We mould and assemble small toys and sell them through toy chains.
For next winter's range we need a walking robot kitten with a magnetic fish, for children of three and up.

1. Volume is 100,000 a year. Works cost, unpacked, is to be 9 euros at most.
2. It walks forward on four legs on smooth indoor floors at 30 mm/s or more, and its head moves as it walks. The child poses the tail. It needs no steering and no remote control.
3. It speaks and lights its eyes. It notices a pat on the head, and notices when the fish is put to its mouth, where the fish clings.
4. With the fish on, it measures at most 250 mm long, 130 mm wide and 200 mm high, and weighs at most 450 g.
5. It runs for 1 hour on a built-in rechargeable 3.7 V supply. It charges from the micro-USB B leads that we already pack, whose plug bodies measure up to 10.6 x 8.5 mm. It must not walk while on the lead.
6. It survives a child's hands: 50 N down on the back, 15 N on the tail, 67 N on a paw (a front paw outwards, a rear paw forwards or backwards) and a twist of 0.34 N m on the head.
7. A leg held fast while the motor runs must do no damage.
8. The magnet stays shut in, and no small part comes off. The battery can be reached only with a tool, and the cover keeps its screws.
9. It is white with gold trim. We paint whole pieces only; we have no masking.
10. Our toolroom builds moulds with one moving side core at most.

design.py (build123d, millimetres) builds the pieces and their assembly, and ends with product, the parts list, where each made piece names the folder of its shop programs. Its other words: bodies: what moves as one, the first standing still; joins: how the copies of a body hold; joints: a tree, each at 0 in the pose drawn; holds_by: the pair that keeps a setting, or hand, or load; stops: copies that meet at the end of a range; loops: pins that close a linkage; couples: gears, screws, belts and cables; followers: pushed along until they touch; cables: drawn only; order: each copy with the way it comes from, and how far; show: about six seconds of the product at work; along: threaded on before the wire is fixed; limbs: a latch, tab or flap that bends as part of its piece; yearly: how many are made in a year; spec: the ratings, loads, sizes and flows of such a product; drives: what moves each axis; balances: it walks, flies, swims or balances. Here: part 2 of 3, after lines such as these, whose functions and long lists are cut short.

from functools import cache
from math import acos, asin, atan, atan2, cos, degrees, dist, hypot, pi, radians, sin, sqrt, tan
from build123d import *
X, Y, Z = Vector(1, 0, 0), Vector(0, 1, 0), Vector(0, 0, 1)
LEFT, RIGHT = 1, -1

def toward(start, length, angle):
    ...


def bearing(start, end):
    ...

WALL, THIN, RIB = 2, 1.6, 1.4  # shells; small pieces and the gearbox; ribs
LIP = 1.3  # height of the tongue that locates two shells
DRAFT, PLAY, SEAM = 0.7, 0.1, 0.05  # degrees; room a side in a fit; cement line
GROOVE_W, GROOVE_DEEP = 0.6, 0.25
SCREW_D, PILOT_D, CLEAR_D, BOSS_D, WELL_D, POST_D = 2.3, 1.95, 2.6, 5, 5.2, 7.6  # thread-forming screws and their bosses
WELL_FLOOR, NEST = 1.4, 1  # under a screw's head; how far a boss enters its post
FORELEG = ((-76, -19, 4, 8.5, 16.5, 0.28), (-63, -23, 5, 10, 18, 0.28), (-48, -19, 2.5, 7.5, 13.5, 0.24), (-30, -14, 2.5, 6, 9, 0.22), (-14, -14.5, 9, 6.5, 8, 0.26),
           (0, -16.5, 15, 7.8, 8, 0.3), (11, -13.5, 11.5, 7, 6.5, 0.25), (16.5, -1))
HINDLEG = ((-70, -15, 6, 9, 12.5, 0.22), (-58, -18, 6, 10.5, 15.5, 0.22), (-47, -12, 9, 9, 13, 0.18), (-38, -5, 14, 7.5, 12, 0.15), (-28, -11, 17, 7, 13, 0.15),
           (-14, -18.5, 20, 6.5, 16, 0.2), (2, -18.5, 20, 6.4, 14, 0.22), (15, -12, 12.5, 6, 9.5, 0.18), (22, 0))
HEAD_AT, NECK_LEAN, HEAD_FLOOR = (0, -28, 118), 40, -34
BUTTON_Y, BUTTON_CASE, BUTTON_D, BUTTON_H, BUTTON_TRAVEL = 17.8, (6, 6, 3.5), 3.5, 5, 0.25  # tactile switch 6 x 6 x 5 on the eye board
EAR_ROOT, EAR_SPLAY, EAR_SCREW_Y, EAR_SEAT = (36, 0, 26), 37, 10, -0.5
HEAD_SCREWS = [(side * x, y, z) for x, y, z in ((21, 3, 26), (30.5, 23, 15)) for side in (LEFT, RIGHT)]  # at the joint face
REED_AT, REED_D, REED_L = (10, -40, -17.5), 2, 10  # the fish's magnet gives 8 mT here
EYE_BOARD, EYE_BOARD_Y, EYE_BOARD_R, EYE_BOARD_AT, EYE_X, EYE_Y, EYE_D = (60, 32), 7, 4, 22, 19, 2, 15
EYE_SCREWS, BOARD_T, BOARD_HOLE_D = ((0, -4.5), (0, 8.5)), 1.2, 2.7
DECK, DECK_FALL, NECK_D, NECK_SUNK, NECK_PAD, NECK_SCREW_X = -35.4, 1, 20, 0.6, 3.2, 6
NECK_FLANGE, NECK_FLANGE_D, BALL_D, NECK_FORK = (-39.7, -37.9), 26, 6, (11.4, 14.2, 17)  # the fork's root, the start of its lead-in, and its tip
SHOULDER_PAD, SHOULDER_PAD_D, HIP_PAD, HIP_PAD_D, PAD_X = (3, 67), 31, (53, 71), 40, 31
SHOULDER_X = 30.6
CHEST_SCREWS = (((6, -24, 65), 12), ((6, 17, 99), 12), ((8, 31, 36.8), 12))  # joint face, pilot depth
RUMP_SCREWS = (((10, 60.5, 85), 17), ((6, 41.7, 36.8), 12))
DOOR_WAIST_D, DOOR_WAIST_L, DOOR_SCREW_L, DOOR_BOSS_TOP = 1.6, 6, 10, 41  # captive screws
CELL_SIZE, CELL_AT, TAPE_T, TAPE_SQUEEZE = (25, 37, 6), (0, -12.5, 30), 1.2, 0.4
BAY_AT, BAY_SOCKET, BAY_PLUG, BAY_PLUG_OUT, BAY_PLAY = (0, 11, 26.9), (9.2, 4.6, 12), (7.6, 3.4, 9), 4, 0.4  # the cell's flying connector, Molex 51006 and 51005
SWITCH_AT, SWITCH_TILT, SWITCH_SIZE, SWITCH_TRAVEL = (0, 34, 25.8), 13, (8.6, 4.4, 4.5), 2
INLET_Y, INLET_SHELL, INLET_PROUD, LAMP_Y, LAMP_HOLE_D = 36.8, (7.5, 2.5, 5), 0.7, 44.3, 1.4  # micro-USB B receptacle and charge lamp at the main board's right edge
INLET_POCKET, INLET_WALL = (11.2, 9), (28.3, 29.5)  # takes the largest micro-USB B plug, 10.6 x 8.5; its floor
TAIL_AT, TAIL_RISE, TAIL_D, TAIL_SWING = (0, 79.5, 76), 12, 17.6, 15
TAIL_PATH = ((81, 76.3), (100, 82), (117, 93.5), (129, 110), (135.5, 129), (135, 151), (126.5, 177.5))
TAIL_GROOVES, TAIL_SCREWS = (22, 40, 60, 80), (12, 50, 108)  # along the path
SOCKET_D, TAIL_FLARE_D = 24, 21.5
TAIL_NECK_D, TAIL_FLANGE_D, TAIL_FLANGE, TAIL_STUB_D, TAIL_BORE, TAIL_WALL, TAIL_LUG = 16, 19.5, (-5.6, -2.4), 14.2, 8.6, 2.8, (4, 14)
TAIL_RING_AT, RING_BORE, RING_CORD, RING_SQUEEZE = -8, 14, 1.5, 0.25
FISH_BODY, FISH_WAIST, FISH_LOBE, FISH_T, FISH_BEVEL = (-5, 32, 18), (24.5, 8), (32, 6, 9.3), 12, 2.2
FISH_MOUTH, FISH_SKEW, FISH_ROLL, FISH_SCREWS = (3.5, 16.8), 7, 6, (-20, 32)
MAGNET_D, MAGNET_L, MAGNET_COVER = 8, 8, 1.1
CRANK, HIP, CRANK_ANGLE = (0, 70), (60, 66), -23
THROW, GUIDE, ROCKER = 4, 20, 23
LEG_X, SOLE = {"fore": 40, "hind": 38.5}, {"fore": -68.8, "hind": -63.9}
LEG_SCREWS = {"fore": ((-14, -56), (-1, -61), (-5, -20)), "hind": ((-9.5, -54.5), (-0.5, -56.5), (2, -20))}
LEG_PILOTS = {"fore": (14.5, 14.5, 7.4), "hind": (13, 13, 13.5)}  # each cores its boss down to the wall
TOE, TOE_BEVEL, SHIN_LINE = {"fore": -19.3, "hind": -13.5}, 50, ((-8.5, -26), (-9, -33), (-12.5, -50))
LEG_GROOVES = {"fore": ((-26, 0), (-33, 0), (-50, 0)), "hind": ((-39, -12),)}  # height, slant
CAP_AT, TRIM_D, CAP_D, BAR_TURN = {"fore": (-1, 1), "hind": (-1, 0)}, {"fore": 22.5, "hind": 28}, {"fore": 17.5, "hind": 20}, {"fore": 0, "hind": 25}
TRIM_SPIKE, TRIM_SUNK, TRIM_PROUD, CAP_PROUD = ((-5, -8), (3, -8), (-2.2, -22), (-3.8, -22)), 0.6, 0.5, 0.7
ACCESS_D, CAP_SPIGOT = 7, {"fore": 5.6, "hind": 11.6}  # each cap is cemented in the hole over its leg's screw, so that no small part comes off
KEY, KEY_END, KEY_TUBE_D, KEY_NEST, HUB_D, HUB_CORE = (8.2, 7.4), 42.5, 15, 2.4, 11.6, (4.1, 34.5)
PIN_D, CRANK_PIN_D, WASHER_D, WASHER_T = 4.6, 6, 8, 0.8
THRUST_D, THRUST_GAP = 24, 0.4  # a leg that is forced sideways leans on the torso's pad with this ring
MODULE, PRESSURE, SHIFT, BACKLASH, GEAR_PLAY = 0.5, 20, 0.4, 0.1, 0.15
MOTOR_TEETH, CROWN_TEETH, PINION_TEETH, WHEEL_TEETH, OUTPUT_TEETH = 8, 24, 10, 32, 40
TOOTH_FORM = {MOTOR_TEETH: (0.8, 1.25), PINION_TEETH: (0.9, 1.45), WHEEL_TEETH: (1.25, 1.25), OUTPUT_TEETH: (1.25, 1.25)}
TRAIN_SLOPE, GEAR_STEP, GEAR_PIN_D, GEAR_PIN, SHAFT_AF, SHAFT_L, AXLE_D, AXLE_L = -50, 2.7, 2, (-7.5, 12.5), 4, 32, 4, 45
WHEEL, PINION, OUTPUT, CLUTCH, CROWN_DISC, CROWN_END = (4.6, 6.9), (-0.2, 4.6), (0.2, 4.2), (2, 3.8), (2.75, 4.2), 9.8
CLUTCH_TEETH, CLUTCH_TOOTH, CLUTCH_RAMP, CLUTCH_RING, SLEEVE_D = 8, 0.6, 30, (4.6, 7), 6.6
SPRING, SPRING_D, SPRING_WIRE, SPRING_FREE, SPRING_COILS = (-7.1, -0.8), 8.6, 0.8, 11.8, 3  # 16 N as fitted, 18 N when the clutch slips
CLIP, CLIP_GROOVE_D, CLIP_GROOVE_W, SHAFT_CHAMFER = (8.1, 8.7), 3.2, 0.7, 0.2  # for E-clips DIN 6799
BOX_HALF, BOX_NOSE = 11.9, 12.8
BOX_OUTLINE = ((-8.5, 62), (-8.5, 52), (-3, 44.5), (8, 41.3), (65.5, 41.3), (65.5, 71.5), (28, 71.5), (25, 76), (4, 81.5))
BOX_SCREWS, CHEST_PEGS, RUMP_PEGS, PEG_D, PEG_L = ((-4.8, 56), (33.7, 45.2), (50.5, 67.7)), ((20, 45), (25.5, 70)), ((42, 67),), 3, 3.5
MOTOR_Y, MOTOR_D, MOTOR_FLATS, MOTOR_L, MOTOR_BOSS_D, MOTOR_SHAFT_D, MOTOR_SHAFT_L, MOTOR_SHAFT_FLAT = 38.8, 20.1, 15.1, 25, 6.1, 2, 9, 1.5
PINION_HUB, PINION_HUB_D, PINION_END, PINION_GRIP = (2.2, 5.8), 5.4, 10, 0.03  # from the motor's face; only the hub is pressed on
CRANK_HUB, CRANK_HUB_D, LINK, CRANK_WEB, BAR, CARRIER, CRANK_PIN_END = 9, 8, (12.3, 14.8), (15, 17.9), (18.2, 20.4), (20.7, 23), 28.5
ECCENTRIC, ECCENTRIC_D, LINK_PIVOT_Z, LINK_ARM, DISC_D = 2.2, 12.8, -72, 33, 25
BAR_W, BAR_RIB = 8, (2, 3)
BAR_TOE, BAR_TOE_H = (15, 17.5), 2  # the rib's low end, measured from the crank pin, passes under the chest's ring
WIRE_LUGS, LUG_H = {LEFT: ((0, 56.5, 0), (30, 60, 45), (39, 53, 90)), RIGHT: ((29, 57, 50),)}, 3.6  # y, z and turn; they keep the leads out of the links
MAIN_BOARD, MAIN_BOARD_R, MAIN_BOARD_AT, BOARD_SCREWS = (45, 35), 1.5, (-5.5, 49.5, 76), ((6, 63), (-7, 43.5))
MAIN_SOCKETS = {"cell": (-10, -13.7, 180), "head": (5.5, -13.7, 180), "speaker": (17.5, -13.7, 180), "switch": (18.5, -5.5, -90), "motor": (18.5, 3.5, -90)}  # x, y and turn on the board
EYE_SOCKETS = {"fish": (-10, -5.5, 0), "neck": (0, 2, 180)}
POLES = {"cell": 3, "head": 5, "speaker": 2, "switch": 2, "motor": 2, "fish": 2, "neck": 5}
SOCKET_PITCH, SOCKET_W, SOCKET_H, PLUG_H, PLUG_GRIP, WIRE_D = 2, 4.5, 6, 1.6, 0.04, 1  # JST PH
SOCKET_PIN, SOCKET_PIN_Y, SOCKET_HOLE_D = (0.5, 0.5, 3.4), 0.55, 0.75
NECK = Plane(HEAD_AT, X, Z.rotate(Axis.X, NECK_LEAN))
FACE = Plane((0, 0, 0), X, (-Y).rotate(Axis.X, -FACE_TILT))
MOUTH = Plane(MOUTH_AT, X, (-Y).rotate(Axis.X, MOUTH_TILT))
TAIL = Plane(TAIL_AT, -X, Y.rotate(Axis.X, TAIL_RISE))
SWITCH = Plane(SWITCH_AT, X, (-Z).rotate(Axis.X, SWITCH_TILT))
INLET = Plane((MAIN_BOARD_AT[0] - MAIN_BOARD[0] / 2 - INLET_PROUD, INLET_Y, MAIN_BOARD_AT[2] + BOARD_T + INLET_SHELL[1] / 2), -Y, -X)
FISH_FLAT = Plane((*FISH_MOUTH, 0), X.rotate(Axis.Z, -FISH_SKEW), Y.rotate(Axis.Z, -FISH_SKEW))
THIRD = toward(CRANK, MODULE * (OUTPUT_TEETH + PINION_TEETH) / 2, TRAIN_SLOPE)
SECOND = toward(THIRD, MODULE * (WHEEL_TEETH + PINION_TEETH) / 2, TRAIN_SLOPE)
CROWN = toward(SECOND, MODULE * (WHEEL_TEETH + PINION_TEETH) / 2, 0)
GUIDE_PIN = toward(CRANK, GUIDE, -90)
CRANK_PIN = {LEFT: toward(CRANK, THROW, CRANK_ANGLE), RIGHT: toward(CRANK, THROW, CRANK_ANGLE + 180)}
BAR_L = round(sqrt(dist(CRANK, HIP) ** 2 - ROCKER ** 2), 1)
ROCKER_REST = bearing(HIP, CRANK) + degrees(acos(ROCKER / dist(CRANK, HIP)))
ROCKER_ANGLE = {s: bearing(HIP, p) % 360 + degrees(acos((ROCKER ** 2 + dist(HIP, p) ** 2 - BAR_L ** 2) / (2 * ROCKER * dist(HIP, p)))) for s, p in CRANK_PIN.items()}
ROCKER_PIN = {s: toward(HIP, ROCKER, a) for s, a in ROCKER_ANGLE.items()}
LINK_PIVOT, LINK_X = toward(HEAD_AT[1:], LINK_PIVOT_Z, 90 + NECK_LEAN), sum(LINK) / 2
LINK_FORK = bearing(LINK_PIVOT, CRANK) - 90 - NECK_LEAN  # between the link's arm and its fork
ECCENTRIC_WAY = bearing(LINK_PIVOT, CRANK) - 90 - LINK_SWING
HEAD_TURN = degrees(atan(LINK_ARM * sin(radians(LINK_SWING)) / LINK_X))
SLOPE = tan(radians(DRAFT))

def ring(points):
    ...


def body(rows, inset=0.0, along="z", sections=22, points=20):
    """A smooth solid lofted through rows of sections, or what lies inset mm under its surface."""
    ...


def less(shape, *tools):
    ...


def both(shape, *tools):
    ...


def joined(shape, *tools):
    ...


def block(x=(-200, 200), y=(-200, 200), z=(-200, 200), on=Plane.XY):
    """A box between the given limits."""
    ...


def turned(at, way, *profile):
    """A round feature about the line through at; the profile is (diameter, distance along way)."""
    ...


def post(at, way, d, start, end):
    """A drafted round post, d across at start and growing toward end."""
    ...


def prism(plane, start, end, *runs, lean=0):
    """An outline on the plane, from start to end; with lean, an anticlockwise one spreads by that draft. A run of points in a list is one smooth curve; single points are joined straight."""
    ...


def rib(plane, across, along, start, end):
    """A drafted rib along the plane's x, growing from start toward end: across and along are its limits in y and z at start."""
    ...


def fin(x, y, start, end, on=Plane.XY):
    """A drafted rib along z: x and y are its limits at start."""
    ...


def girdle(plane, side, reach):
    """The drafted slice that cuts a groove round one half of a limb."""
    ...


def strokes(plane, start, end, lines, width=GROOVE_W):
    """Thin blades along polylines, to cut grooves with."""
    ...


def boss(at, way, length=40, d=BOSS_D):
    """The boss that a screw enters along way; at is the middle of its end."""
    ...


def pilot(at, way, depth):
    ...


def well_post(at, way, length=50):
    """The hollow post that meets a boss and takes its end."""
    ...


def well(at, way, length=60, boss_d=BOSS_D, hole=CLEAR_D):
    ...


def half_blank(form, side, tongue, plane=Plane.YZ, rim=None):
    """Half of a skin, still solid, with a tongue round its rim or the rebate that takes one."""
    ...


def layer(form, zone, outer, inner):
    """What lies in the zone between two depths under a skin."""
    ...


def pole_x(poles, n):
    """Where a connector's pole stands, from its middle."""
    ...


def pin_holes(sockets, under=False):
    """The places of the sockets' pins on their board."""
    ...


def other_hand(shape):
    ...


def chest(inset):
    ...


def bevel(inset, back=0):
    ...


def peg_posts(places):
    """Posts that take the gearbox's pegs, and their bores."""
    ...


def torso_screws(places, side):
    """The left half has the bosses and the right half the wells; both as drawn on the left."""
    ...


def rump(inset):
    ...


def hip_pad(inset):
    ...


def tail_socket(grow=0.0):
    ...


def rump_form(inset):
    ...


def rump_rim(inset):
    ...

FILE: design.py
def rump_half(side):
    (screw_posts, screw_holes), (posts, bores) = torso_screws(RUMP_SCREWS, side), peg_posts(RUMP_PEGS)
    stop = TAIL_LUG[1] * sin(radians(TAIL_SWING)) + TAIL_LUG[0] * cos(radians(TAIL_SWING))
    tail = Plane(TAIL.origin, X, -TAIL.z_dir)
    ribs = [rib(tail, (-11, 13), (-TAIL_RING_AT - 1.8, -TAIL_RING_AT + 1.8), 0, 35), rib(tail, (9.3, 12.5), (1, -TAIL_RING_AT - 1.3), stop, 35)]  # the friction ring's seat and the stop
    seat = TAIL_STUB_D + 2 * (RING_CORD - RING_SQUEEZE)
    (_, y, z), _ = RUMP_SCREWS[0]
    ribs.append(rib(Plane.XY, (y, y + 8), (z - RIB / 2, z + RIB / 2), 12, 35))  # ties the stop to the screw that holds the halves together
    with BuildPart() as half:
        add(half_blank(rump_form, 1, side == LEFT, rim=rump_rim))
        add(hip_pad(0))
        add(less(block((-5, 60), (0, 50), (0, 130)), bevel(0)), mode=Mode.SUBTRACT)
        add(less(joined(rump(WALL), less(hip_pad(WALL), block(z=(-30, -TAIL_RING_AT - 1.2), on=tail))), less(block((-60, 60), (0, 50), (0, 130)), bevel(WALL)), rib(tail, (-SOCKET_D / 2 - WALL, SOCKET_D / 2 + WALL), (-20, WALL - PLAY), -2, 35)), mode=Mode.SUBTRACT)
        if side == RIGHT:
            add(inlet_window(INLET_POCKET, RIB, INLET_WALL[0], INLET_WALL[1] + 0.3))
        add(chest(-PLAY), mode=Mode.SUBTRACT)
        add([both(item, joined(rump(WALL / 2), hip_pad(WALL / 2))) for item in screw_posts + posts + ribs])
        add(post((0, *HIP), X, HUB_D + 3.4, CARRIER[1] + 0.3, PAD_X - 1))
        add(screw_holes + bores + [turned((0, *HIP), X, (HUB_D + 1, CARRIER[1]), (HUB_D + 0.36, CARRIER[1] + 0.7), (HUB_D + PLAY, 35))], mode=Mode.SUBTRACT)
        add(tail_socket(), mode=Mode.SUBTRACT)
        add(turned(TAIL.origin, TAIL.z_dir, (TAIL_STUB_D + 0.5, -12), (TAIL_STUB_D + 0.5, TAIL_RING_AT - 1), (seat, TAIL_RING_AT - 0.85), (seat, TAIL_RING_AT + 0.85), (TAIL_STUB_D + 0.5, TAIL_RING_AT + 1),
                   (TAIL_STUB_D + 0.5, -3), (TAIL_NECK_D + 2 * PLAY, -3), (TAIL_NECK_D + 2 * PLAY, 2)), mode=Mode.SUBTRACT)
        if side == RIGHT:
            add([inlet_window(INLET_POCKET, 0, INLET_WALL[1], 35), inlet_window(INLET_SHELL, 0.3, 26, 35), post((0, LAMP_Y, MAIN_BOARD_AT[2] + BOARD_T + 0.6), X, LAMP_HOLE_D, 26, 35)], mode=Mode.SUBTRACT)
    return half.part


def centred(size, top, on, grow=0.0):
    return block((-size[0] / 2 - grow, size[0] / 2 + grow), (-size[1] / 2 - grow, size[1] / 2 + grow), (top - size[2] - grow, top + grow), on)


def side_pocket(size, top, on, grow=0.0):
    """The half of a pocket that a torso half holds, widening toward the parting."""
    return rib(on, (-size[1] / 2 - grow, size[1] / 2 + grow), (top - size[2] - grow, top + grow), size[0] / 2 + grow, -2)


def switch_room(grow=0.0):
    return [side_pocket(SWITCH_SIZE, 0, SWITCH, SEAM), side_pocket((SWITCH_TRAVEL + 3, 2.5, 28), 27, SWITCH, grow)]


def inlet_window(size, grow, start, end):
    """Round the charging inlet's axis, through the flank."""
    (_, y, z), wide, high = INLET.origin, size[0] / 2 + grow, size[1] / 2 + grow
    return rib(Plane.XY, (y - wide, y + wide), (z - high, z + high), start, end)


def make_left_rump():
    return rump_half(LEFT)


def make_right_rump():
    return other_hand(rump_half(RIGHT))


# Legs: drawn as the left one, hanging straight from its hub, with the parting plane at x = 0

def leg_skin(leg):
    return lambda inset: body(FORELEG if leg == "fore" else HINDLEG, inset, "z", 28, 20)


def leg_form(leg, side):
    """The skin above the sole and the toe's bevel, which rise a degree from the parting on that side."""
    def form(inset):
        soles = [Plane((0, 0, SOLE[leg] + inset), z_dir=Z.rotate(Axis.Y, -side))]
        soles.append(Plane((0, TOE[leg], SOLE[leg]), z_dir=Z.rotate(Axis.X, -TOE_BEVEL).rotate(Axis.Y, -1.5 * side)).offset(inset))
        if leg == "hind":
            soles.append(Plane((0, 1, SOLE[leg] + 1.2 * inset), z_dir=Z.rotate(Axis.X, 40).rotate(Axis.Y, -side)))  # heel
        return less(leg_skin(leg)(inset), *[block((-40, 40), (-40, 40), (-30, 0), sole) for sole in soles])
    return form


def leg_grooves(leg, side):
    return less(Compound([girdle(Plane((0, 0, z), X, Z.rotate(Axis.X, slant)), side, 30) for z, slant in LEG_GROOVES[leg]]), leg_skin(leg)(GROOVE_DEEP))


def trim_zone(leg, grow=0.0):
    with BuildSketch(Plane.YZ.offset(0.5)) as outline:
        with Locations(CAP_AT[leg]):
            Circle(TRIM_D[leg] / 2)
        if leg == "fore":
            Polygon(*TRIM_SPIKE[::-1], align=None)
        if grow:
            offset(amount=grow)
    return Solid.extrude(outline.sketch.face(), X * 25)


def leg_key(leg):
    return Plane((-LEG_X[leg], 0, 0), Y.rotate(Axis.X, -90 if leg == "fore" else ROCKER_REST), X)


def leg_outer(leg):
    skin, form, screws = leg_skin(leg), leg_form(leg, 1), [(-NEST, *p) for p in LEG_SCREWS[leg]]
    rim = KEY_END + THIN - KEY_NEST - LEG_X[leg]
    nest = less(post((0, 0, 0), X, KEY_TUBE_D + 2.8, rim, 25), turned((0, 0, 0), X, (KEY_TUBE_D + 0.8, rim - 0.01), (KEY_TUBE_D + 0.2, rim + 0.4), (KEY_TUBE_D - 0.3, 21)))  # takes the end of the key's socket
    with BuildPart() as shell:
        add(half_blank(form, 1, True, rim=lambda inset: both(form(inset), block(z=(SOLE[leg] + 3.2, 8)))))
        add(form(WALL), mode=Mode.SUBTRACT)
        add([both(item, skin(WALL / 2)) for item in [*[boss(at, X) for at in screws], nest]])
        add([pilot(at, X, depth) for at, depth in zip(screws, LEG_PILOTS[leg])] + [post((0, 0, 0), X, ACCESS_D, CAP_SPIGOT[leg] - 1, 25)], mode=Mode.SUBTRACT)
        add(less(trim_zone(leg, SEAM), skin(TRIM_SUNK + SEAM)), mode=Mode.SUBTRACT)
        add(leg_grooves(leg, 1), mode=Mode.SUBTRACT)
        if leg == "fore":
            add(less(strokes(Plane.YZ, 2, 30, [SHIN_LINE], GROOVE_W - PLAY), skin(GROOVE_DEEP - SEAM)), mode=Mode.SUBTRACT)
    return shell.part


def thrust_ring(leg):
    face = (SHOULDER_X if leg == "fore" else PAD_X) + THRUST_GAP - LEG_X[leg]
    return less(post((0, 0, 0), X, THRUST_D, face, -LIP - 0.5), post((0, 0, 0), X, THRUST_D - 2 * THIN, 0, face - 1), leg_skin(leg)(WALL / 2))


def key_socket(leg):
    return fin((-KEY[0] / 2, KEY[0] / 2), (-KEY[1] / 2, KEY[1] / 2), KEY_END, 20, leg_key(leg))


def leg_inner(leg):
    skin, form, screws = leg_skin(leg), leg_form(leg, -1), [(-NEST, *p) for p in LEG_SCREWS[leg]]
    with BuildPart() as shell:
        add(half_blank(form, -1, False, rim=lambda inset: both(form(inset), block(z=(SOLE[leg] + 3, 8.2)))))
        add(form(WALL), mode=Mode.SUBTRACT)
        ribs = [rib(Plane.XY, y, z, -LIP - 0.5, -15) for y, z in (((-RIB / 2, RIB / 2), (-13, 25)), ((-25, 25), (-RIB / 2, RIB / 2)))]  # brace the key's socket
        add([both(item, skin(WALL / 2)) for item in [well_post(at, X) for at in screws] + [post((-LEG_X[leg], 0, 0), X, KEY_TUBE_D, KEY_END + THIN, 20), *ribs]])
        add(thrust_ring(leg))
        add([well(at, X, 20) for at in screws] + [key_socket(leg), turned((-LEG_X[leg], 0, 0), X, (CLEAR_D, KEY_END - 1), (CLEAR_D, KEY_END + 2 * THIN))], mode=Mode.SUBTRACT)
        add(leg_grooves(leg, -1), mode=Mode.SUBTRACT)
    return shell.part


def leg_trim(leg):
    with BuildPart() as trim:
        add(layer(leg_skin(leg), less(trim_zone(leg), turned((0, *CAP_AT[leg]), X, (CAP_D[leg] + 4 * PLAY, 0), (CAP_D[leg] + 4 * PLAY, 30))), -TRIM_PROUD, TRIM_SUNK))
    return trim.part


def leg_cap(leg):
    skin, bar = leg_skin(leg), [toward(CAP_AT[leg], reach, BAR_TURN[leg]) for reach in (-4.5, 4.5)]
    spigot = less(post((0, 0, 0), X, ACCESS_D - SEAM, CAP_SPIGOT[leg], 25), post((0, 0, 0), X, ACCESS_D - 2.4, 25, 1))  # off the cap's middle, so that it sets the bar's angle
    with BuildPart() as cap:
        add(layer(skin, turned((0, *CAP_AT[leg]), X, (CAP_D[leg], 1), (CAP_D[leg], 30)), -CAP_PROUD, TRIM_SUNK))
        add(layer(skin, strokes(Plane.YZ, 1, 30, [bar], 2), -CAP_PROUD - 0.6, 0))
        add(both(spigot, skin(0)))
    return cap.part


@cache
def make_left_foreleg_outer():
    return leg_outer("fore")


@cache
def make_left_foreleg_inner():
    return leg_inner("fore")


@cache
def make_left_hindleg_outer():
    return leg_outer("hind")


@cache
def make_left_hindleg_inner():
    return leg_inner("hind")


@cache
def make_left_shoulder_ring():
    return leg_trim("fore")


@cache
def make_left_hip_ring():
    return leg_trim("hind")


@cache
def make_left_shoulder_cap():
    return leg_cap("fore")


@cache
def make_left_hip_cap():
    return leg_cap("hind")


def make_right_foreleg_outer():
    return other_hand(make_left_foreleg_outer())


def make_right_foreleg_inner():
    return other_hand(make_left_foreleg_inner())


def make_right_hindleg_outer():
    return other_hand(make_left_hindleg_outer())


def make_right_hindleg_inner():
    return other_hand(make_left_hindleg_inner())


def make_right_shoulder_ring():
    return other_hand(make_left_shoulder_ring())


def make_right_hip_ring():
    return other_hand(make_left_hip_ring())


def make_right_shoulder_cap():
    return other_hand(make_left_shoulder_cap())


def make_right_hip_cap():
    return other_hand(make_left_hip_cap())


# Tail

@cache
def tail_path():
    return Edge.make_spline([Vector(0, *p) for p in TAIL_PATH])


def tail_station(length):
    path = tail_path()
    return Plane(path.position_at(length / path.length), X, path.tangent_at(length / path.length))


@cache
def tail_skin(inset):
    radius, straight = TAIL_D / 2 - inset, tail_path().length - TAIL_D / 2
    stations = [(1 + (straight - 1) * i / 24, radius) for i in range(24)] + [(straight + radius * sin(a), radius * cos(a)) for a in map(radians, (0, 22, 42, 58, 72, 84))]
    return Solid.make_loft([ring([tail_station(s).from_local_coords(toward((0, 0), r, 150 + 30 * j)) for j in range(12)]) for s, r in stations])


@cache
def tail_form(inset):
    """The tail with its flared root, the neck that turns in the rump, the flange behind the wall and the stub for the friction ring; with an inset, the room inside."""
    outside = ((TAIL_BORE - 1, TAIL_RING_AT - 2.4), (TAIL_STUB_D - 0.6, TAIL_RING_AT - 2.2), (TAIL_STUB_D, TAIL_RING_AT - 1.8), (TAIL_STUB_D, TAIL_FLANGE[0] - 0.2),
               (TAIL_FLANGE_D, TAIL_FLANGE[0]), (TAIL_FLANGE_D, TAIL_FLANGE[1]), (TAIL_NECK_D, -WALL - 0.2),
               (TAIL_NECK_D, 0.3), (TAIL_FLARE_D, 0.8), (TAIL_FLARE_D, 2), (TAIL_D - 3, 8))
    inside = ((TAIL_BORE, -40), (TAIL_BORE, 0), (TAIL_D - 4.6, 2.6), (TAIL_D - 4.6, 3.5), (TAIL_BORE - 1, 8))
    return joined(tail_skin(inset), turned(TAIL.origin, TAIL.z_dir, *(inside if inset else outside)))


def tail_half(side):
    screws = [tail_station(s).origin - X * side * NEST for s in TAIL_SCREWS]
    corner = (-TAIL_LUG[0], TAIL_LUG[1])
    lug = prism(TAIL, *TAIL_FLANGE, (0, 6), (0, TAIL_LUG[1] + 0.1), corner, toward(corner, 8.5, -90 - TAIL_SWING))  # its flank lies flat on the stop
    with BuildPart() as half:
        add(half_blank(tail_form, 1, side == LEFT, rim=lambda inset: less(tail_skin(inset + (TAIL_WALL - WALL) / 2), block((-15, 15), (-15, 15), (-15, 6), TAIL))))
        add(both(lug, rib(TAIL, (5, 15), (TAIL_FLANGE[0] + 0.15, TAIL_FLANGE[1] - 0.15), -7, 1)))
        add(tail_form(TAIL_WALL), mode=Mode.SUBTRACT)
        add([both(boss(at, X) if side == LEFT else well_post(at, -X), tail_skin(WALL / 2)) for at in screws])
        add([pilot(at, X, 7.6) if side == LEFT else well(at, -X, 20) for at in screws], mode=Mode.SUBTRACT)
        add(less(Compound([girdle(tail_station(s), 1, 12) for s in TAIL_GROOVES]), tail_skin(GROOVE_DEEP)), mode=Mode.SUBTRACT)
    return half.part


def make_left_tail():
    return tail_half(LEFT)


def make_right_tail():
    return other_hand(tail_half(RIGHT))


# Fish: each half is drawn face up, and the back is then mirrored

def fish_form(inset):
    top = FISH_T / 2 - inset
    levels = ((-1, inset - SLOPE * 2), (top - FISH_BEVEL + inset / 2, inset + 0.1), (top, inset / 2 + FISH_BEVEL))
    lobes = [turned((FISH_LOBE[0], y, 0), Z, *[(2 * (FISH_LOBE[2] - less_by), z) for z, less_by in levels]) for y in (-FISH_LOBE[1], FISH_LOBE[1])]
    belly = Solid.make_loft([Wire([Edge.make_ellipse(FISH_BODY[1] - less_by, FISH_BODY[2] - less_by, Plane((FISH_BODY[0], 0, z)))]) for z, less_by in levels], ruled=True)
    waist = turned((FISH_WAIST[0], 0, 0), Z, *[(2 * (FISH_WAIST[1] - less_by), z) for z, less_by in levels])
    return less(joined(belly, waist, *lobes), block((-18, 18), z=(-inset * 0.6, 10), on=FISH_FLAT.rotated((1, 0, 0))))


def fish_lines():
    """Eye, gill, scales and the rays of the tail."""
    arc = lambda centre, radius, start, end, steps=5: [toward(centre, radius, start + (end - start) * i / steps) for i in range(steps + 1)]
    return [arc((-26, 0), 3.4, 0, 360, 10), arc((-38, 0), 22, -30, 30), arc((-11, 5), 3.5, -70, 90), arc((-11, -4), 3.5, -90, 70), ((28, -2), (35, -8)), ((28, 2), (35, 8))]


def fish_half(front):
    screws = [(x, 0, -NEST if front else NEST) for x in FISH_SCREWS]
    mouth = Plane(FISH_FLAT.origin, FISH_FLAT.x_dir, Z)
    pocket = lambda grow, start, end: fin((-MAGNET_D / 2 - grow, MAGNET_D / 2 + grow), (-MAGNET_COVER - MAGNET_L - grow, -MAGNET_COVER + min(grow, 0.6)), start, end, mouth)
    with BuildPart() as half:
        add(fish_form(0))
        add(less(fish_form(THIN), pocket(1.3, -2, 8)), mode=Mode.SUBTRACT)
        add([pocket(SEAM, MAGNET_D / 2 + SEAM, -1), block(z=(-5, 0))], mode=Mode.SUBTRACT)
        add([boss(at, Z, 6) if front else well_post(at, -Z, 4) for at in screws])
        add([pilot(at, Z, 5.4) if front else well(at, -Z, 10) for at in screws], mode=Mode.SUBTRACT)
        if front:
            add(strokes(Plane.XY, FISH_T / 2 - GROOVE_DEEP, FISH_T, fish_lines()), mode=Mode.SUBTRACT)
    return half.part


def make_fish_front():
    return fish_half(True)


def make_fish_back():
    with BuildPart() as back:
        mirror(fish_half(False), Plane.XY)
    return back.part


# Drive: each piece lies with its axis along z, which counts from the kitten's middle plane

def tooth_angle(teeth, shift, radius):
    """Half the angle that an involute tooth spans at that radius."""
    involute, pressure = lambda a: tan(a) - a, radians(PRESSURE)
    return (pi / 2 + 2 * shift * tan(pressure) - BACKLASH / MODULE / 2) / teeth + involute(pressure) - involute(acos(min(MODULE * teeth / 2 * cos(pressure) / radius, 1)))


def gear(teeth, shift, start, end):
    pitch = MODULE * teeth / 2
    tip, root = pitch + MODULE * (TOOTH_FORM[teeth][0] + shift), pitch - MODULE * (TOOTH_FORM[teeth][1] - shift)
    foot = max(root, pitch * cos(radians(PRESSURE)))
    at = lambda k, r, side: Vector(*toward((0, 0), r, 360 * k / teeth + side * degrees(tooth_angle(teeth, shift, r))), start)
    edges = []
    for k in range(teeth):
        edges += [Edge.make_three_point_arc(*(at(k, r, side) for r in (foot, (foot + tip) / 2, tip))) for side in (-1, 1)]
        edges += [Edge.make_line(at(k, tip, -1), at(k, tip, 1)), Edge.make_line(at(k, root, 1), at(k + 1, root, -1))]
        edges += [Edge.make_line(at(k, root, side), at(k, foot, side)) for side in (-1, 1) if foot > root]
    return Solid.extrude(Face(Wire(edges)), Z * (end - start))


def bore(d, start, end, at=(0, 0), wider=None):
    """A hole with a lead-in at its start. wider: the end, "start" or "end", toward which it is drafted."""
    way = 1 if end > start else -1
    first, last = (d + 2 * SLOPE * abs(end - start) * (wider == name) for name in ("start", "end"))
    return turned((*at, 0), Z, (first + 0.6, start - 0.01 * way), (first, start + 0.3 * way), (last, end))


def hexagon(across_flats, start, end, lean=0):
    return prism(Plane.XY, start, end, *[toward((0, 0), across_flats / sqrt(3), 60 * k) for k in range(6)], lean=lean)


def shaft_flat():
    """What the flat takes off the end of the motor's shaft."""
    return block(x=(MOTOR_SHAFT_FLAT - MOTOR_SHAFT_D / 2, 2), y=(-2, 2), z=(PINION_HUB[1], PINION_END))


def make_motor_pinion():
    """The flat drives it. The thick hub alone grips the shaft, so the ring under the teeth is not stretched; the closed end takes the gate, and leaves no weld line."""
    tight = MOTOR_SHAFT_D - PINION_GRIP
    seat = turned((0, 0, 0), Z, (tight + 0.6, PINION_HUB[0] - 0.01), (tight, PINION_HUB[0] + 0.3), (tight, PINION_HUB[1] - 0.6), (MOTOR_SHAFT_D, PINION_HUB[1] - 0.3), (MOTOR_SHAFT_D, MOTOR_SHAFT_L))
    with BuildPart() as pinion:
        add([gear(MOTOR_TEETH, SHIFT, PINION_HUB[1], PINION_END), post((0, 0, 0), Z, PINION_HUB_D, PINION_HUB[1], PINION_HUB[0])])
        add(less(seat, shaft_flat()), mode=Mode.SUBTRACT)
    return pinion.part


def crown_tooth():
    """One face tooth: at each radius it has the rack's section that rolls with the motor's pinion there."""
    def section(radius):
        roll = radius * MOTOR_TEETH / CROWN_TEETH
        lean = tan(acos(MODULE * MOTOR_TEETH / 2 * cos(radians(PRESSURE)) / roll))
        half = lambda z: pi * radius / CROWN_TEETH - roll * tooth_angle(MOTOR_TEETH, SHIFT, roll) - BACKLASH / 2 + (z - roll) * lean
        tip = MODULE * (MOTOR_TEETH / 2 - TOOTH_FORM[MOTOR_TEETH][0] + SHIFT)
        return Wire.make_polygon([(radius, side * half(z), z) for side, z in ((-1, tip), (1, tip), (1, CROWN_DISC[0]), (-1, CROWN_DISC[0]))])
    return Solid.make_loft([section(MODULE * CROWN_TEETH / 2 + step) for step in (-0.1, 0.7)], ruled=True)


def make_crown_gear():
    with BuildPart() as crown:
        add(turned((0, 0, 0), Z, (4.2, -1), (4.3, CROWN_DISC[0]), (MODULE * CROWN_TEETH + 1.8, CROWN_DISC[0]), (MODULE * CROWN_TEETH + 1.8, CROWN_DISC[1])))
        add([crown_tooth().rotate(Axis.Z, 360 * k / CROWN_TEETH) for k in range(CROWN_TEETH)])
        add(gear(PINION_TEETH, SHIFT, CROWN_DISC[1], CROWN_END))
        add(bore(GEAR_PIN_D + GEAR_PLAY, -1, 12), mode=Mode.SUBTRACT)
    return crown.part


def make_step_gear():
    with BuildPart() as step:
        add([gear(PINION_TEETH, SHIFT, *PINION), gear(WHEEL_TEETH, -SHIFT, *WHEEL)])
        add(bore(GEAR_PIN_D + GEAR_PLAY, WHEEL[1], -2), mode=Mode.SUBTRACT)
    return step.part


def clutch_teeth(grow=0.0):
    """Face teeth with shallow ramps, which leave their pockets when a leg is blocked."""
    inner, outer = CLUTCH_RING[0] - grow, CLUTCH_RING[1] + grow
    foot, top = [Wire.make_polygon([(r, side * (w + grow), z) for r, side in ((inner, -1), (outer, -1), (outer, 1), (inner, 1))]) for w, z in ((0.4 + CLUTCH_TOOTH / tan(radians(CLUTCH_RAMP)), CLUTCH[0]), (0.4, CLUTCH[0] - CLUTCH_TOOTH - grow))]
    return [Solid.make_loft([foot, top], ruled=True).rotate(Axis.Z, 360 * k / CLUTCH_TEETH) for k in range(CLUTCH_TEETH)]


def make_output_gear():
    """It is the clutch's sliding member: it backs off against the spring, dragging on the pinion's teeth and on its sleeve."""
    with BuildPart() as output:
        add(gear(OUTPUT_TEETH, -SHIFT, *OUTPUT))
        add(turned((0, 0, 0), Z, (15.2, CLUTCH[0]), (15.4, OUTPUT[1])), mode=Mode.SUBTRACT)
        add(turned((0, 0, 0), Z, (SPRING_D + 0.6, SPRING[1]), (SPRING_D + 0.7, OUTPUT[0])))
        add([bore(SLEEVE_D + GEAR_PLAY, CLUTCH[0], -3), *clutch_teeth(0.02)], mode=Mode.SUBTRACT)
    return output.part


def make_clutch_plate():
    """Keyed on the shaft's hexagon and backed by an E-clip; its sleeve carries the output gear and guides the spring."""
    with BuildPart() as plate:
        add(turned((0, 0, 0), Z, (SLEEVE_D - 0.7, SPRING[0] + 0.3), (SLEEVE_D - 0.2, SPRING[0] + 0.6), (SLEEVE_D, CLUTCH[0]), (14.7, CLUTCH[0]), (14.7, CLUTCH[1]), (7.5, CLUTCH[1]), (7.4, CLIP[0])))
        add(clutch_teeth())
        add([hexagon(SHAFT_AF + SEAM, CLUTCH[0], end, 0.55) for end in (-12, 12)], mode=Mode.SUBTRACT)
    return plate.part


def make_clutch_spring():
    with BuildPart() as spring:
        with BuildSketch():
            Circle(SPRING_D / 2)
            Circle(SPRING_D / 2 - SPRING_WIRE, mode=Mode.SUBTRACT)
        extrude(amount=SPRING[1] - SPRING[0])
    return spring.part


def make_crankshaft():
    """Two E-clips shut the spring's force inside the shaft."""
    end, tip = SHAFT_L / 2, SHAFT_AF - 2 * SHAFT_CHAMFER
    with BuildPart() as shaft:
        with BuildSketch():
            RegularPolygon(SHAFT_AF / 2, 6, major_radius=False)
        extrude(amount=end, both=True)
        add(turned((0, 0, 0), Z, (tip, -end), (tip + 4, 2 - end), (tip + 4, end - 2), (tip, end)), mode=Mode.INTERSECT)
        with BuildSketch(*[Plane.XY.offset(side * (CLIP[1] - CLIP_GROOVE_W / 2)) for side in (LEFT, RIGHT)]):
            Circle(SHAFT_AF)
            Circle(CLIP_GROOVE_D / 2, mode=Mode.SUBTRACT)
        extrude(amount=CLIP_GROOVE_W / 2, both=True, mode=Mode.SUBTRACT)
    return shaft.part


def make_crank():
    """Hub, the eccentric that works the head link, web and pin; both sides take the same piece. The hexagon drives it, and the bar and the carrier keep it on."""
    way = CRANK_ANGLE + 180 - ECCENTRIC_WAY
    centre = toward((0, 0), ECCENTRIC, way)
    with BuildPart() as crank:
        add(turned((0, 0, 0), Z, (CRANK_HUB_D - 0.4, CRANK_HUB), (CRANK_HUB_D, CRANK_HUB + 0.3), (CRANK_HUB_D, CRANK_WEB[0])))
        add(turned((*centre, 0), Z, (ECCENTRIC_D - 0.6, LINK[0] - PLAY), (ECCENTRIC_D, LINK[0] + 0.2), (ECCENTRIC_D, CRANK_WEB[0]), (ECCENTRIC_D + 3.6, CRANK_WEB[0]), (ECCENTRIC_D + 3.6, CRANK_WEB[1])))
        add(turned((THROW, 0, 0), Z, (CRANK_PIN_D, CRANK_WEB[1]), (CRANK_PIN_D - 0.2, CRANK_PIN_END - 0.4), (CRANK_PIN_D - 0.9, CRANK_PIN_END)))
        add([hexagon(SHAFT_AF - 0.06, 0, SHAFT_L / 2), turned((0, 0, 0), Z, (SHAFT_AF + 1.1, CRANK_HUB - 0.01), (SHAFT_AF - 0.2, CRANK_HUB + 0.6))], mode=Mode.SUBTRACT)  # pressed on against rattle
        add([post((THROW, 0, 0), Z, 2.2, CRANK_WEB[1], 30)] + [post((*toward((0, 0), r, way + turn), 0), Z, 2, CRANK_WEB[1] - THIN, 10) for r, turn in ((6.2, 0), (5.8, 38), (5.8, -38))], mode=Mode.SUBTRACT)
    return crank.part


def keyed_hub(start):
    """The hub that carries a leg on its key."""
    key = [Wire.make_rect(KEY[0] - less_by, KEY[1] - less_by, Plane.XY.offset(z)) for z, less_by in ((PAD_X, 0.06 - 2 * SLOPE * (KEY_END - PAD_X)), (KEY_END - 0.4, 0.06), (KEY_END, 0.8))]
    return [post((0, 0, 0), Z, HUB_D - 0.08, PAD_X + 0.4, start), Solid.make_loft(key, ruled=True)]


def hub_holes(start):
    """The core that keeps the hub's wall even, and the pilot for the leg's screw."""
    return [post((0, 0, 0), Z, HUB_CORE[0] - 0.4, HUB_CORE[1], start), pilot((0, 0, KEY_END), -Z, KEY_END - HUB_CORE[1] + 0.1)]


def make_leg_carrier():
    """Rides on the crank pin; its fork slides on the guide pin, and its disc screens the opening in the chest."""
    reach = GUIDE + THROW + 1.5
    with BuildPart() as carrier:
        with BuildSketch(Plane.XY.offset(CARRIER[0])):
            Circle(DISC_D / 2)
            Polygon(toward((0, 0), DISC_D / 2, -70), (reach, -PIN_D / 2 - 3.2), (reach, PIN_D / 2 + 3.2), toward((0, 0), DISC_D / 2, 70), align=None)
            fillet(vertices().group_by(Axis.X)[-1], 1.2)
            with Locations((GUIDE + 1.6, 0)):
                SlotCenterToCenter(2 * THROW + 4, PIN_D + 2 * PLAY, mode=Mode.SUBTRACT)
        extrude(amount=CARRIER[1] - CARRIER[0])
        add(keyed_hub(CARRIER[1]))
        add([bore(CRANK_PIN_D + PLAY, CARRIER[0], CRANK_PIN_END + 0.5, wider="start"), *hub_holes(CRANK_PIN_END)], mode=Mode.SUBTRACT)
    return carrier.part

def make_rocker():
    face = CRANK_WEB[1]
    with BuildPart() as rocker:
        with BuildSketch(Plane.XY.offset(face)):
            with BuildLine():
                CenterArc((0, 0), HUB_D / 2 + 1.4, 0, 360)
                CenterArc((ROCKER, 0), 4.2, 0, 360)
            make_hull()
        extrude(amount=CRANK_WEB[0] - face)
        add([post((0, 0, 0), Z, AXLE_D + 3.4, BOX_HALF + 2 * PLAY, face - 1), *keyed_hub(face)])
        add([fin((-HUB_D / 2 - 1.1, HUB_D / 2 + 1.1), (-THIN / 2, THIN / 2), CARRIER[1], face).rotate(Axis.Z, turn) for turn in (45, -45)])  # shoulders that keep it in the rump
        add(turned((ROCKER, 0, 0), Z, (PIN_D, face), (PIN_D, BAR[1]), (PIN_D - 0.4, BAR[1] + 0.2)))
        add([bore(AXLE_D + GEAR_PLAY, BOX_HALF + 2 * PLAY, AXLE_L / 2 + 0.2, wider="start"), *hub_holes(AXLE_L / 2), pilot((ROCKER, 0, BAR[1] + 0.2), -Z, 7)], mode=Mode.SUBTRACT)
    return rocker.part


def make_side_bar():
    eyes = ((0, CRANK_PIN_D), (BAR_L, PIN_D))
    with BuildPart() as bar:
        with BuildSketch(Plane.XY.offset(BAR[0])):
            with Locations((BAR_L / 2, 0)):
                Rectangle(BAR_L, BAR_W)
            for x, d in eyes:
                with Locations((x, 0)):
                    Circle(d / 2 + 2.2)
            fillet(vertices().filter_by(lambda v: abs(v.Y) > 1), 4)
        extrude(amount=BAR[1] - BAR[0])
        add(fin((BAR_TOE[0], BAR_L - WASHER_D / 2 - 1.5), (-BAR_RIB[0] / 2, BAR_RIB[0] / 2), BAR[1] + BAR_RIB[1], BAR[1] - 1))  # against buckling
        add(fin((0, BAR_TOE[1]), (-BAR_W / 2, BAR_W / 2), BAR[1] + BAR_TOE_H, BAR[1] + BAR_RIB[1] + 1), mode=Mode.SUBTRACT)
        add([bore(d + 2 * PLAY, BAR[0], BAR[1] + 1, (x, 0)) for x, d in eyes], mode=Mode.SUBTRACT)
    return bar.part


def make_head_link():
    """Rocks on the gearbox: its fork straddles the eccentric, and its ball swings the neck."""
    reach, gap = dist(LINK_PIVOT, CRANK), ECCENTRIC_D + 2 * PLAY
    with BuildPart() as link:
        with BuildSketch(Plane.XY.offset(LINK[0])):
            Circle(5.6)
            Polygon((0, -4.6), (LINK_ARM - 12, -7), (LINK_ARM - 2, -2.1), (LINK_ARM, -2.1), (LINK_ARM, 2.1), (LINK_ARM - 2, 2.1), (17, 8.6), (12, 8.6), (-1.4, 5.3), align=None)
            with Locations(Rot(0, 0, -LINK_FORK)):
                Polygon((0, -5.4), (5, -gap / 2 - 5.5), (reach - 7, -gap / 2 - 6), (reach + 3.6, -gap / 2 - 3), (reach + 3.6, gap / 2 + 3), (reach - 7, gap / 2 + 6), (0, 4.6), align=None)
                with Locations((reach + 2, 0)):
                    SlotCenterToCenter(2 * ECCENTRIC + 4.6, gap, mode=Mode.SUBTRACT)
            Circle(PIN_D / 2 + PLAY, mode=Mode.SUBTRACT)
        extrude(amount=LINK[1] - LINK[0])
        with Locations((LINK_ARM, 0, LINK_X)):
            Sphere(BALL_D / 2)
        add(block(x=(-20, LINK_ARM + 0.8), z=LINK), mode=Mode.INTERSECT)
    return link.part


def gearbox_room(inset):
    with BuildPart() as room:
        with BuildSketch():
            Polygon(*BOX_OUTLINE, align=None)
            with Locations(CRANK):
                Circle(BOX_NOSE)
            fillet(vertices().filter_by(lambda v: abs(v.Y - CRANK[1]) > PLAY), 2.5)
            if inset:
                offset(amount=-inset, kind=Kind.ARC)
        extrude(amount=BOX_HALF - inset, taper=DRAFT)
    return room.part


def gear_bosses(side):
    """Where each gear's pin stands, and the face that its gear runs against."""
    return zip((THIRD, SECOND, CROWN), (WHEEL[1] + 0.2, WHEEL[1] + GEAR_STEP + 0.2, CROWN_END + SEAM) if side == LEFT else (0.2 - PINION[0], 0.2 - PINION[0] - GEAR_STEP, 1.2))


def board_pilot(side):
    x, y = BOARD_SCREWS[side == RIGHT]
    return (y, MAIN_BOARD_AT[2], abs(x)), -Y


def terminal_slot(grow=0.0):
    return fin((MOTOR_Y + MOTOR_L - 1, 90), (CROWN[1] - 1.6 - grow, CROWN[1] + 1.6 + grow), 8 + grow, -1)


def wire_lug(y, z, turn):
    return [fin((-1.5, 1.5), (v - 0.6, v + 0.6), BOX_HALF + LUG_H, BOX_HALF - 1, Plane((y, z, 0), X.rotate(Axis.Z, turn), Z)) for v in (-WIRE_D - 0.2, WIRE_D + 0.2)]


def gearbox_half(side):
    inner, level, flats = BOX_HALF - THIN + 0.2, CROWN[1], MOTOR_FLATS / 2 + PLAY
    screws, upright = [(*p, -side * NEST) for p in BOX_SCREWS], Plane((0, 0, 0), Z, -X)
    with BuildPart() as half:
        add(gearbox_room(0))
        add(gearbox_room(THIN), mode=Mode.SUBTRACT)
        add([boss(at, Z, inner + NEST) if side == LEFT else well_post(at, -Z, inner - NEST) for at in screws])
        add([post((*p, 0), Z, 3.7, face, inner) for p, face in gear_bosses(side)] + [post((*CRANK, 0), Z, CRANK_HUB_D + 3, CRANK_HUB + 0.2, inner), post((*HIP, 0), Z, 8.2, 6, inner)])
        add([fin((MOTOR_Y - RIB - 0.15, MOTOR_Y - 0.15), (42.5, level + 8), 0, inner), fin((MOTOR_Y + 3, MOTOR_Y + 16), (level + flats, level + flats + RIB), 0, inner)])
        add([fin((y, y + RIB), (42.5, level - flats), 0, inner) for y in (MOTOR_Y + 4, MOTOR_Y + 15)])
        add([rib(upright, (71, MAIN_BOARD_AT[2] - BOX_HALF * SLOPE), (-y - 2, -y + 2), BOX_HALF, 0) for _, y in BOARD_SCREWS])
        add([turned((*p, 0), Z, (PEG_D + 0.03, inner), (PEG_D - PLAY, BOX_HALF + PEG_L - 0.4), (PEG_D - 0.8, BOX_HALF + PEG_L)) for p in CHEST_PEGS + RUMP_PEGS])
        add(turned((*GUIDE_PIN, 0), Z, (6.8, inner), (6.5, CARRIER[0] - 2 * PLAY), (PIN_D, CARRIER[0] - 2 * PLAY), (PIN_D, CARRIER[1]), (PIN_D - 0.4, CARRIER[1] + 0.2)))
        add(Solid.make_loft([Wire.make_rect(long, thick, Plane((x, GUIDE_PIN[1], z))) for x, z, long, thick in ((2, inner, 15, 1.8), (0, CARRIER[0] - 1, 5, RIB))], ruled=True))  # the guide post's gusset
        add([blade for lug in WIRE_LUGS[side] for blade in wire_lug(*lug)])
        if side == LEFT:
            add([turned((*p, 0), Z, (5, inner), (4.4, GEAR_PIN[1] + 1.3)) for p, _ in gear_bosses(side)])
        else:
            add(turned((*LINK_PIVOT, 0), Z, (7.1, inner), (7, LINK[0] - PLAY), (PIN_D, LINK[0] - PLAY), (PIN_D, LINK[1]), (PIN_D - 0.4, LINK[1] + 0.2)))
            add(pilot((*LINK_PIVOT, LINK[1] + 0.2), -Z, 8), mode=Mode.SUBTRACT)
        add([pilot(at, Z, inner) if side == LEFT else well(at, -Z, 20) for at in screws], mode=Mode.SUBTRACT)
        add([bore(GEAR_PIN_D, face, abs(GEAR_PIN[side == LEFT]) + 2 * PLAY, p, "start") for p, face in gear_bosses(side)], mode=Mode.SUBTRACT)
        add([bore(CRANK_HUB_D + GEAR_PLAY, BOX_HALF, 5, CRANK), bore(AXLE_D, BOX_HALF, 5, HIP, "end"), pilot((*GUIDE_PIN, CARRIER[1] + 0.2), -Z, 15), pilot(*board_pilot(side), 5.4)], mode=Mode.SUBTRACT)
        add([turned((0, level, 0), X, (MOTOR_BOSS_D + PLAY, MOTOR_Y - 3), (MOTOR_BOSS_D + PLAY, 70)), terminal_slot()], mode=Mode.SUBTRACT)
    return half.part


def make_left_gearbox():
    return gearbox_half(LEFT)


def make_right_gearbox():
    with BuildPart() as half:
        mirror(gearbox_half(RIGHT), Plane.XY)
    return half.part


def make_main_board():
    with BuildPart() as board:
        with BuildSketch():
            RectangleRounded(*MAIN_BOARD, MAIN_BOARD_R)
            with Locations(*[(x - MAIN_BOARD_AT[0], y - MAIN_BOARD_AT[1]) for x, y in BOARD_SCREWS]):
                Circle(BOARD_HOLE_D / 2, mode=Mode.SUBTRACT)
            with Locations(*pin_holes(MAIN_SOCKETS)):
                Circle(SOCKET_HOLE_D / 2, mode=Mode.SUBTRACT)
        extrude(amount=BOARD_T)
    return board.part


# Bought parts

def make_motor():
    with BuildPart() as motor:
        for less_by, top, length in ((0, 0, MOTOR_L - 5), (1, 5 - MOTOR_L, 5)):  # can and end cap
            with BuildSketch(Plane.XY.offset(top)):
                Circle((MOTOR_D - less_by) / 2)
                Rectangle(MOTOR_D + 1, MOTOR_FLATS - less_by, mode=Mode.INTERSECT)
            extrude(amount=-length)
        fillet(motor.faces().sort_by(Axis.Z)[-1].edges(), 0.9)
        add(turned((0, 0, 0), Z, (MOTOR_BOSS_D, -MOTOR_L - 1.5), (MOTOR_BOSS_D, 1.6)))
        add([block((x - 0.2, x + 0.2), (-1, 1), (-MOTOR_L - 3, -MOTOR_L)) for x in (-6.6, 6.6)])  # terminals
        add(turned((0, 0, 0), Z, (MOTOR_SHAFT_D + 0.04, -2.6), (MOTOR_SHAFT_D + 0.04, 2)), mode=Mode.SUBTRACT)
    return motor.part


def dowel(d, start, end):
    with BuildPart() as pin:
        with BuildSketch(Plane.XY.offset(start)):
            Circle(d / 2)
        extrude(amount=end - start)
        chamfer(pin.edges().filter_by(GeomType.CIRCLE), d / 10)
    return pin.part


def make_motor_shaft():
    with BuildPart() as shaft:
        add(dowel(MOTOR_SHAFT_D, -2.5, MOTOR_SHAFT_L))
        add(shaft_flat(), mode=Mode.SUBTRACT)
    return shaft.part


def make_gear_pin():
    return dowel(GEAR_PIN_D, 0, GEAR_PIN[1] - GEAR_PIN[0])


def make_rear_axle():
    return dowel(AXLE_D, 0, AXLE_L)


def make_reed_switch():
    return dowel(REED_D, -REED_L / 2, REED_L / 2)


def make_magnet():
    with BuildPart() as magnet:
        Cylinder(MAGNET_D / 2, MAGNET_L, align=(Align.CENTER, Align.CENTER, Align.MIN))
        chamfer(magnet.edges().filter_by(GeomType.CIRCLE), 0.2)
    return magnet.part


def pan_head_screw(*shank):
    with BuildPart() as screw:
        add(turned((0, 0, 0), Z, *shank, (4.4, 0), (4.4, 1.1), (2.9, 1.9)))
        with BuildSketch(Plane.XY.offset(1.9)):
            Rectangle(2.3, 0.5)
            Rectangle(0.5, 2.3)
        extrude(amount=-1, mode=Mode.SUBTRACT)
    return screw.part


def tapping_screw(length):
    return pan_head_screw((0.5, -length), (SCREW_D, 1.8 - length), (SCREW_D, 0))


def make_captive_screw():
    return pan_head_screw((DOOR_WAIST_D, -DOOR_SCREW_L), (SCREW_D, 0.5 - DOOR_SCREW_L), (SCREW_D, -DOOR_WAIST_L), (DOOR_WAIST_D, -DOOR_WAIST_L), (DOOR_WAIST_D, 0))


def make_screw():
    return tapping_screw(8)


def make_short_screw():
    return tapping_screw(6)


def make_long_screw():
    return tapping_screw(12)


def flat_ring(outside, inside, thick):
    with BuildPart() as washer:
        with BuildSketch():
            Circle(outside / 2)
            Circle(inside / 2, mode=Mode.SUBTRACT)
        extrude(amount=thick)
    return washer.part


def make_washer():
    return flat_ring(WASHER_D, 2.7, WASHER_T)


def make_spring_seat():
    return flat_ring(10, 5.3, CLIP[0] + SPRING[0])


def make_e_clip():
    with BuildPart() as clip:
        add(flat_ring(7, CLIP_GROOVE_D, CLIP[1] - CLIP[0]))
        add(block((0, 5), (-1.35, 1.35)), mode=Mode.SUBTRACT)
    return clip.part


def make_friction_ring():
    with BuildPart() as o_ring:
        Torus((RING_BORE + RING_CORD) / 2, RING_CORD / 2)
    return o_ring.part


def make_speaker():
    with BuildPart() as speaker:
        add(turned((0, 0, 0), Z, (12.5, -5), (13.5, -4.5), (13.5, -3.1), (22.8, -3.1), (23.4, -1.1), (28, -1.1), (28, 0), (24, 0), (24, -0.4), (19, -0.4), (9.7, -1.8), (5, -1)))
        add(block((-2.6, 2.6), (-10.7, -7), (-3.7, -3.1)))  # solder pads
    return speaker.part


def make_cell():
    with BuildPart() as cell:
        Box(*CELL_SIZE, align=(Align.CENTER, Align.MIN, Align.MIN))
        fillet(cell.edges().filter_by(Axis.Y), 1.8)
    return cell.part


def foam_tape(wide, long):
    with BuildPart() as tape:
        Box(wide, long, TAPE_T, align=(Align.CENTER, Align.CENTER, Align.MIN))
    return tape.part


def make_cell_tape():
    return foam_tape(20, 30)


def make_connector_tape():
    """Pads the connector against the cell, and holds it down on its bed."""
    return foam_tape(9, BAY_SOCKET[2])


def make_switch():
    with BuildPart() as switch:
        add(centred(SWITCH_SIZE, 0, Plane.XY))
        add(centred((SWITCH_TRAVEL + 2.2, 1.7, 1), 0, Plane.XY), mode=Mode.SUBTRACT)
        add([block((x - 0.3, x + 0.3), (-0.2, 0.2), (-SWITCH_SIZE[2] - 2.5, -SWITCH_SIZE[2])) for x in (-2, 0, 2)])
    return switch.part


def make_switch_lever():
    with BuildPart() as lever:
        add(centred((2, 1.5, 4.95), 4, Plane((-SWITCH_TRAVEL / 2, 0, 0))))
    return lever.part


def make_charging_inlet():
    with BuildPart() as inlet:
        add(centred(INLET_SHELL, 0, Plane.XY))
        add(less(centred((6.9, 1.85, 3.5), 0, Plane.XY), centred((5, 0.6, 4), -0.8, Plane((0, 0.3, 0)))), mode=Mode.SUBTRACT)  # micro-USB B mouth and tongue
    return inlet.part


def make_head_switch():
    with BuildPart() as switch:
        add(centred(BUTTON_CASE, BUTTON_CASE[2], Plane.XY))
        add(turned((0, 0, 0), Z, (BUTTON_D + PLAY, BUTTON_CASE[2] - 1 - BUTTON_TRAVEL), (BUTTON_D + PLAY, BUTTON_H)), mode=Mode.SUBTRACT)
    return switch.part


def make_head_button():
    with BuildPart() as button:
        with BuildSketch(Plane.XY.offset(BUTTON_H)):
            Circle(BUTTON_D / 2)
        extrude(amount=BUTTON_CASE[2] - 1 - BUTTON_H)
    return button.part


def make_bay_socket():
    with BuildPart() as housing:
        add(centred(BAY_SOCKET, 0, Plane.XY))
        add([centred(BAY_PLUG, BAY_PLUG_OUT, Plane.XY), block((-0.6, 0.6), (0, 3), (-4, 1))], mode=Mode.SUBTRACT)
    return housing.part


def make_cell_plug():
    with BuildPart() as housing:
        add([centred((BAY_PLUG[0] + PLUG_GRIP, BAY_PLUG[1] + PLUG_GRIP, BAY_PLUG[2]), BAY_PLUG_OUT, Plane.XY), block((-0.5, 0.5), (0, BAY_SOCKET[1] / 2), (-3.8, BAY_PLUG_OUT))])  # with its key
    return housing.part


def socket(poles):
    long = SOCKET_PITCH * (poles - 1) + 3.9
    with BuildPart() as housing:
        add(centred((long, SOCKET_W, SOCKET_H), SOCKET_H, Plane.XY))
        add([centred((long - 1, SOCKET_W - 1, SOCKET_H - 1.5), SOCKET_H, Plane.XY), block((-0.6, 0.6), (0, 3), (2, 7))], mode=Mode.SUBTRACT)
        add([centred(SOCKET_PIN, 0, Plane((pole_x(poles, n), SOCKET_PIN_Y, 0))) for n in range(1, poles + 1)])
    return housing.part


def plug(poles):
    long = SOCKET_PITCH * (poles - 1) + 3.9
    with BuildPart() as housing:
        add([centred((long - 1 + PLUG_GRIP, SOCKET_W - 1 + PLUG_GRIP, SOCKET_H - 1.5), SOCKET_H, Plane.XY), centred((long, SOCKET_W, PLUG_H), SOCKET_H + PLUG_H, Plane.XY), block((-0.5, 0.5), (0, SOCKET_W / 2), (2.2, SOCKET_H))])  # with its key
    return housing.part


def make_socket():
    return socket(2)


def make_plug():
    return plug(2)


def make_supply_socket():
    return socket(POLES["cell"])


def make_supply_plug():
    return plug(POLES["cell"])


def make_head_socket():
    return socket(POLES["head"])


def make_head_plug():
    return plug(POLES["head"])


# Where the pieces stand

def across(at, angle=0, side=LEFT, shift=0):
    """A drive piece on the cross axis through at, turned by angle."""
    return Pos(shift, *at) * Plane.YZ.location * Rot(0, 0, angle) * Rot(90 - 90 * side, 0, 0)


def driven(at, way, back=WELL_FLOOR):
    """A screw that runs along way, its head back from at."""
    return Plane(Vector(at) - way * back, z_dir=-way).location


def meshed(angle, teeth, line, other_teeth):
    """The angle at which a gear meshes with one that stands at angle; line leads from that one to it."""
    return line + 180 + 180 / other_teeth - (angle - line) * teeth / other_teeth


THIRD_ANGLE = meshed(CRANK_ANGLE, OUTPUT_TEETH, TRAIN_SLOPE, PINION_TEETH)
SECOND_ANGLE = meshed(THIRD_ANGLE, WHEEL_TEETH, TRAIN_SLOPE, PINION_TEETH)
CROWN_ANGLE = meshed(SECOND_ANGLE, WHEEL_TEETH, 0, PINION_TEETH)
MOTOR_ANGLE = 180 / MOTOR_TEETH + CROWN_ANGLE * CROWN_TEETH / MOTOR_TEETH
ON_HEAD = NECK.location * Rot(0, 0, -HEAD_TURN)
ON_FACE = ON_HEAD * FACE.location
ON_EAR = {s: ON_HEAD * Location((s * EAR_ROOT[0], *EAR_ROOT[1:]), (0, s * EAR_SPLAY, 0)) for s in (LEFT, RIGHT)}
ON_MOTOR = Plane((0, MOTOR_Y, CROWN[1]), X, -Y).location
ON_FISH = ON_HEAD * MOUTH.location * Rot(0, 0, -FISH_ROLL) * Rot(180, 0, 0) * FISH_FLAT.location.inverse()
ON_LEG = {(leg, s): Location((s * LEG_X[leg], *at), (angle, 0, 0)) for s in (LEFT, RIGHT)
          for leg, at, angle in (("fore", CRANK_PIN[s], bearing(CRANK_PIN[s], GUIDE_PIN) + 90), ("hind", HIP, ROCKER_ANGLE[s] - ROCKER_REST))}
ON_BUTTON = ON_FACE * Pos(0, BUTTON_Y, EYE_BOARD_AT)
ON_SOCKET = {**{name: Pos(*MAIN_BOARD_AT) * Location((x, y, BOARD_T), turn) for name, (x, y, turn) in MAIN_SOCKETS.items()},
             **{name: ON_FACE * Location((x, y, EYE_BOARD_AT - BOARD_T), (180, 0, turn)) for name, (x, y, turn) in EYE_SOCKETS.items()}}
SIDES, HANDS = (LEFT, RIGHT), {LEFT: "Left", RIGHT: "Right"}
PAIRS, FIVES = ([name for name in ON_SOCKET if POLES[name] == poles] for poles in (2, 5))
LEG_NAME = {(leg, s): f"{HANDS[s].lower()} {leg}leg" for leg, s in ON_LEG}
WASHERS = {"guide pins": [driven((s * (CARRIER[1] + 0.2), *GUIDE_PIN), X * -s, 0) for s in SIDES],
           **{LEG_NAME["hind", s] + " pin": [driven((s * (BAR[1] + 0.2), *ROCKER_PIN[s]), X * -s, 0)] for s in SIDES},
           "link pin": [driven((-LINK[1] - 0.2, *LINK_PIVOT), X, 0)]}
SCREWS = {"gearbox": [driven((-NEST, *at), X) for at in BOX_SCREWS],
          "chest": [driven(at, X) for at, _ in CHEST_SCREWS],
          "rump": [driven(at, X) for at, _ in RUMP_SCREWS],
          "head": [ON_HEAD * driven(at, Z) for at in HEAD_SCREWS],
          "neck": [ON_HEAD * driven((s * NECK_SCREW_X, 0, HEAD_FLOOR + NECK_PAD), -Z, 0) for s in SIDES],
          "tail": [driven(tail_station(s).origin - X * NEST, X) for s in TAIL_SCREWS],
          **{LEG_NAME[leg, s]: [place * driven((-s * NEST, *at), X * s) for at in LEG_SCREWS[leg]] for (leg, s), place in ON_LEG.items()},
          **{LEG_NAME[leg, s] + " hub": [place * driven((s * (KEY_END - LEG_X[leg]), 0, 0), X * -s, THIN)] for (leg, s), place in ON_LEG.items()}}
SHORT_SCREWS = {**{name: [place * Pos(0, 0, WASHER_T) for place in places] for name, places in WASHERS.items()},
                "main board": [driven((*at, MAIN_BOARD_AT[2]), -Z, BOARD_T) for at in BOARD_SCREWS],
                "fish": [ON_FISH * driven((x, 0, -NEST), Z) for x in FISH_SCREWS]}
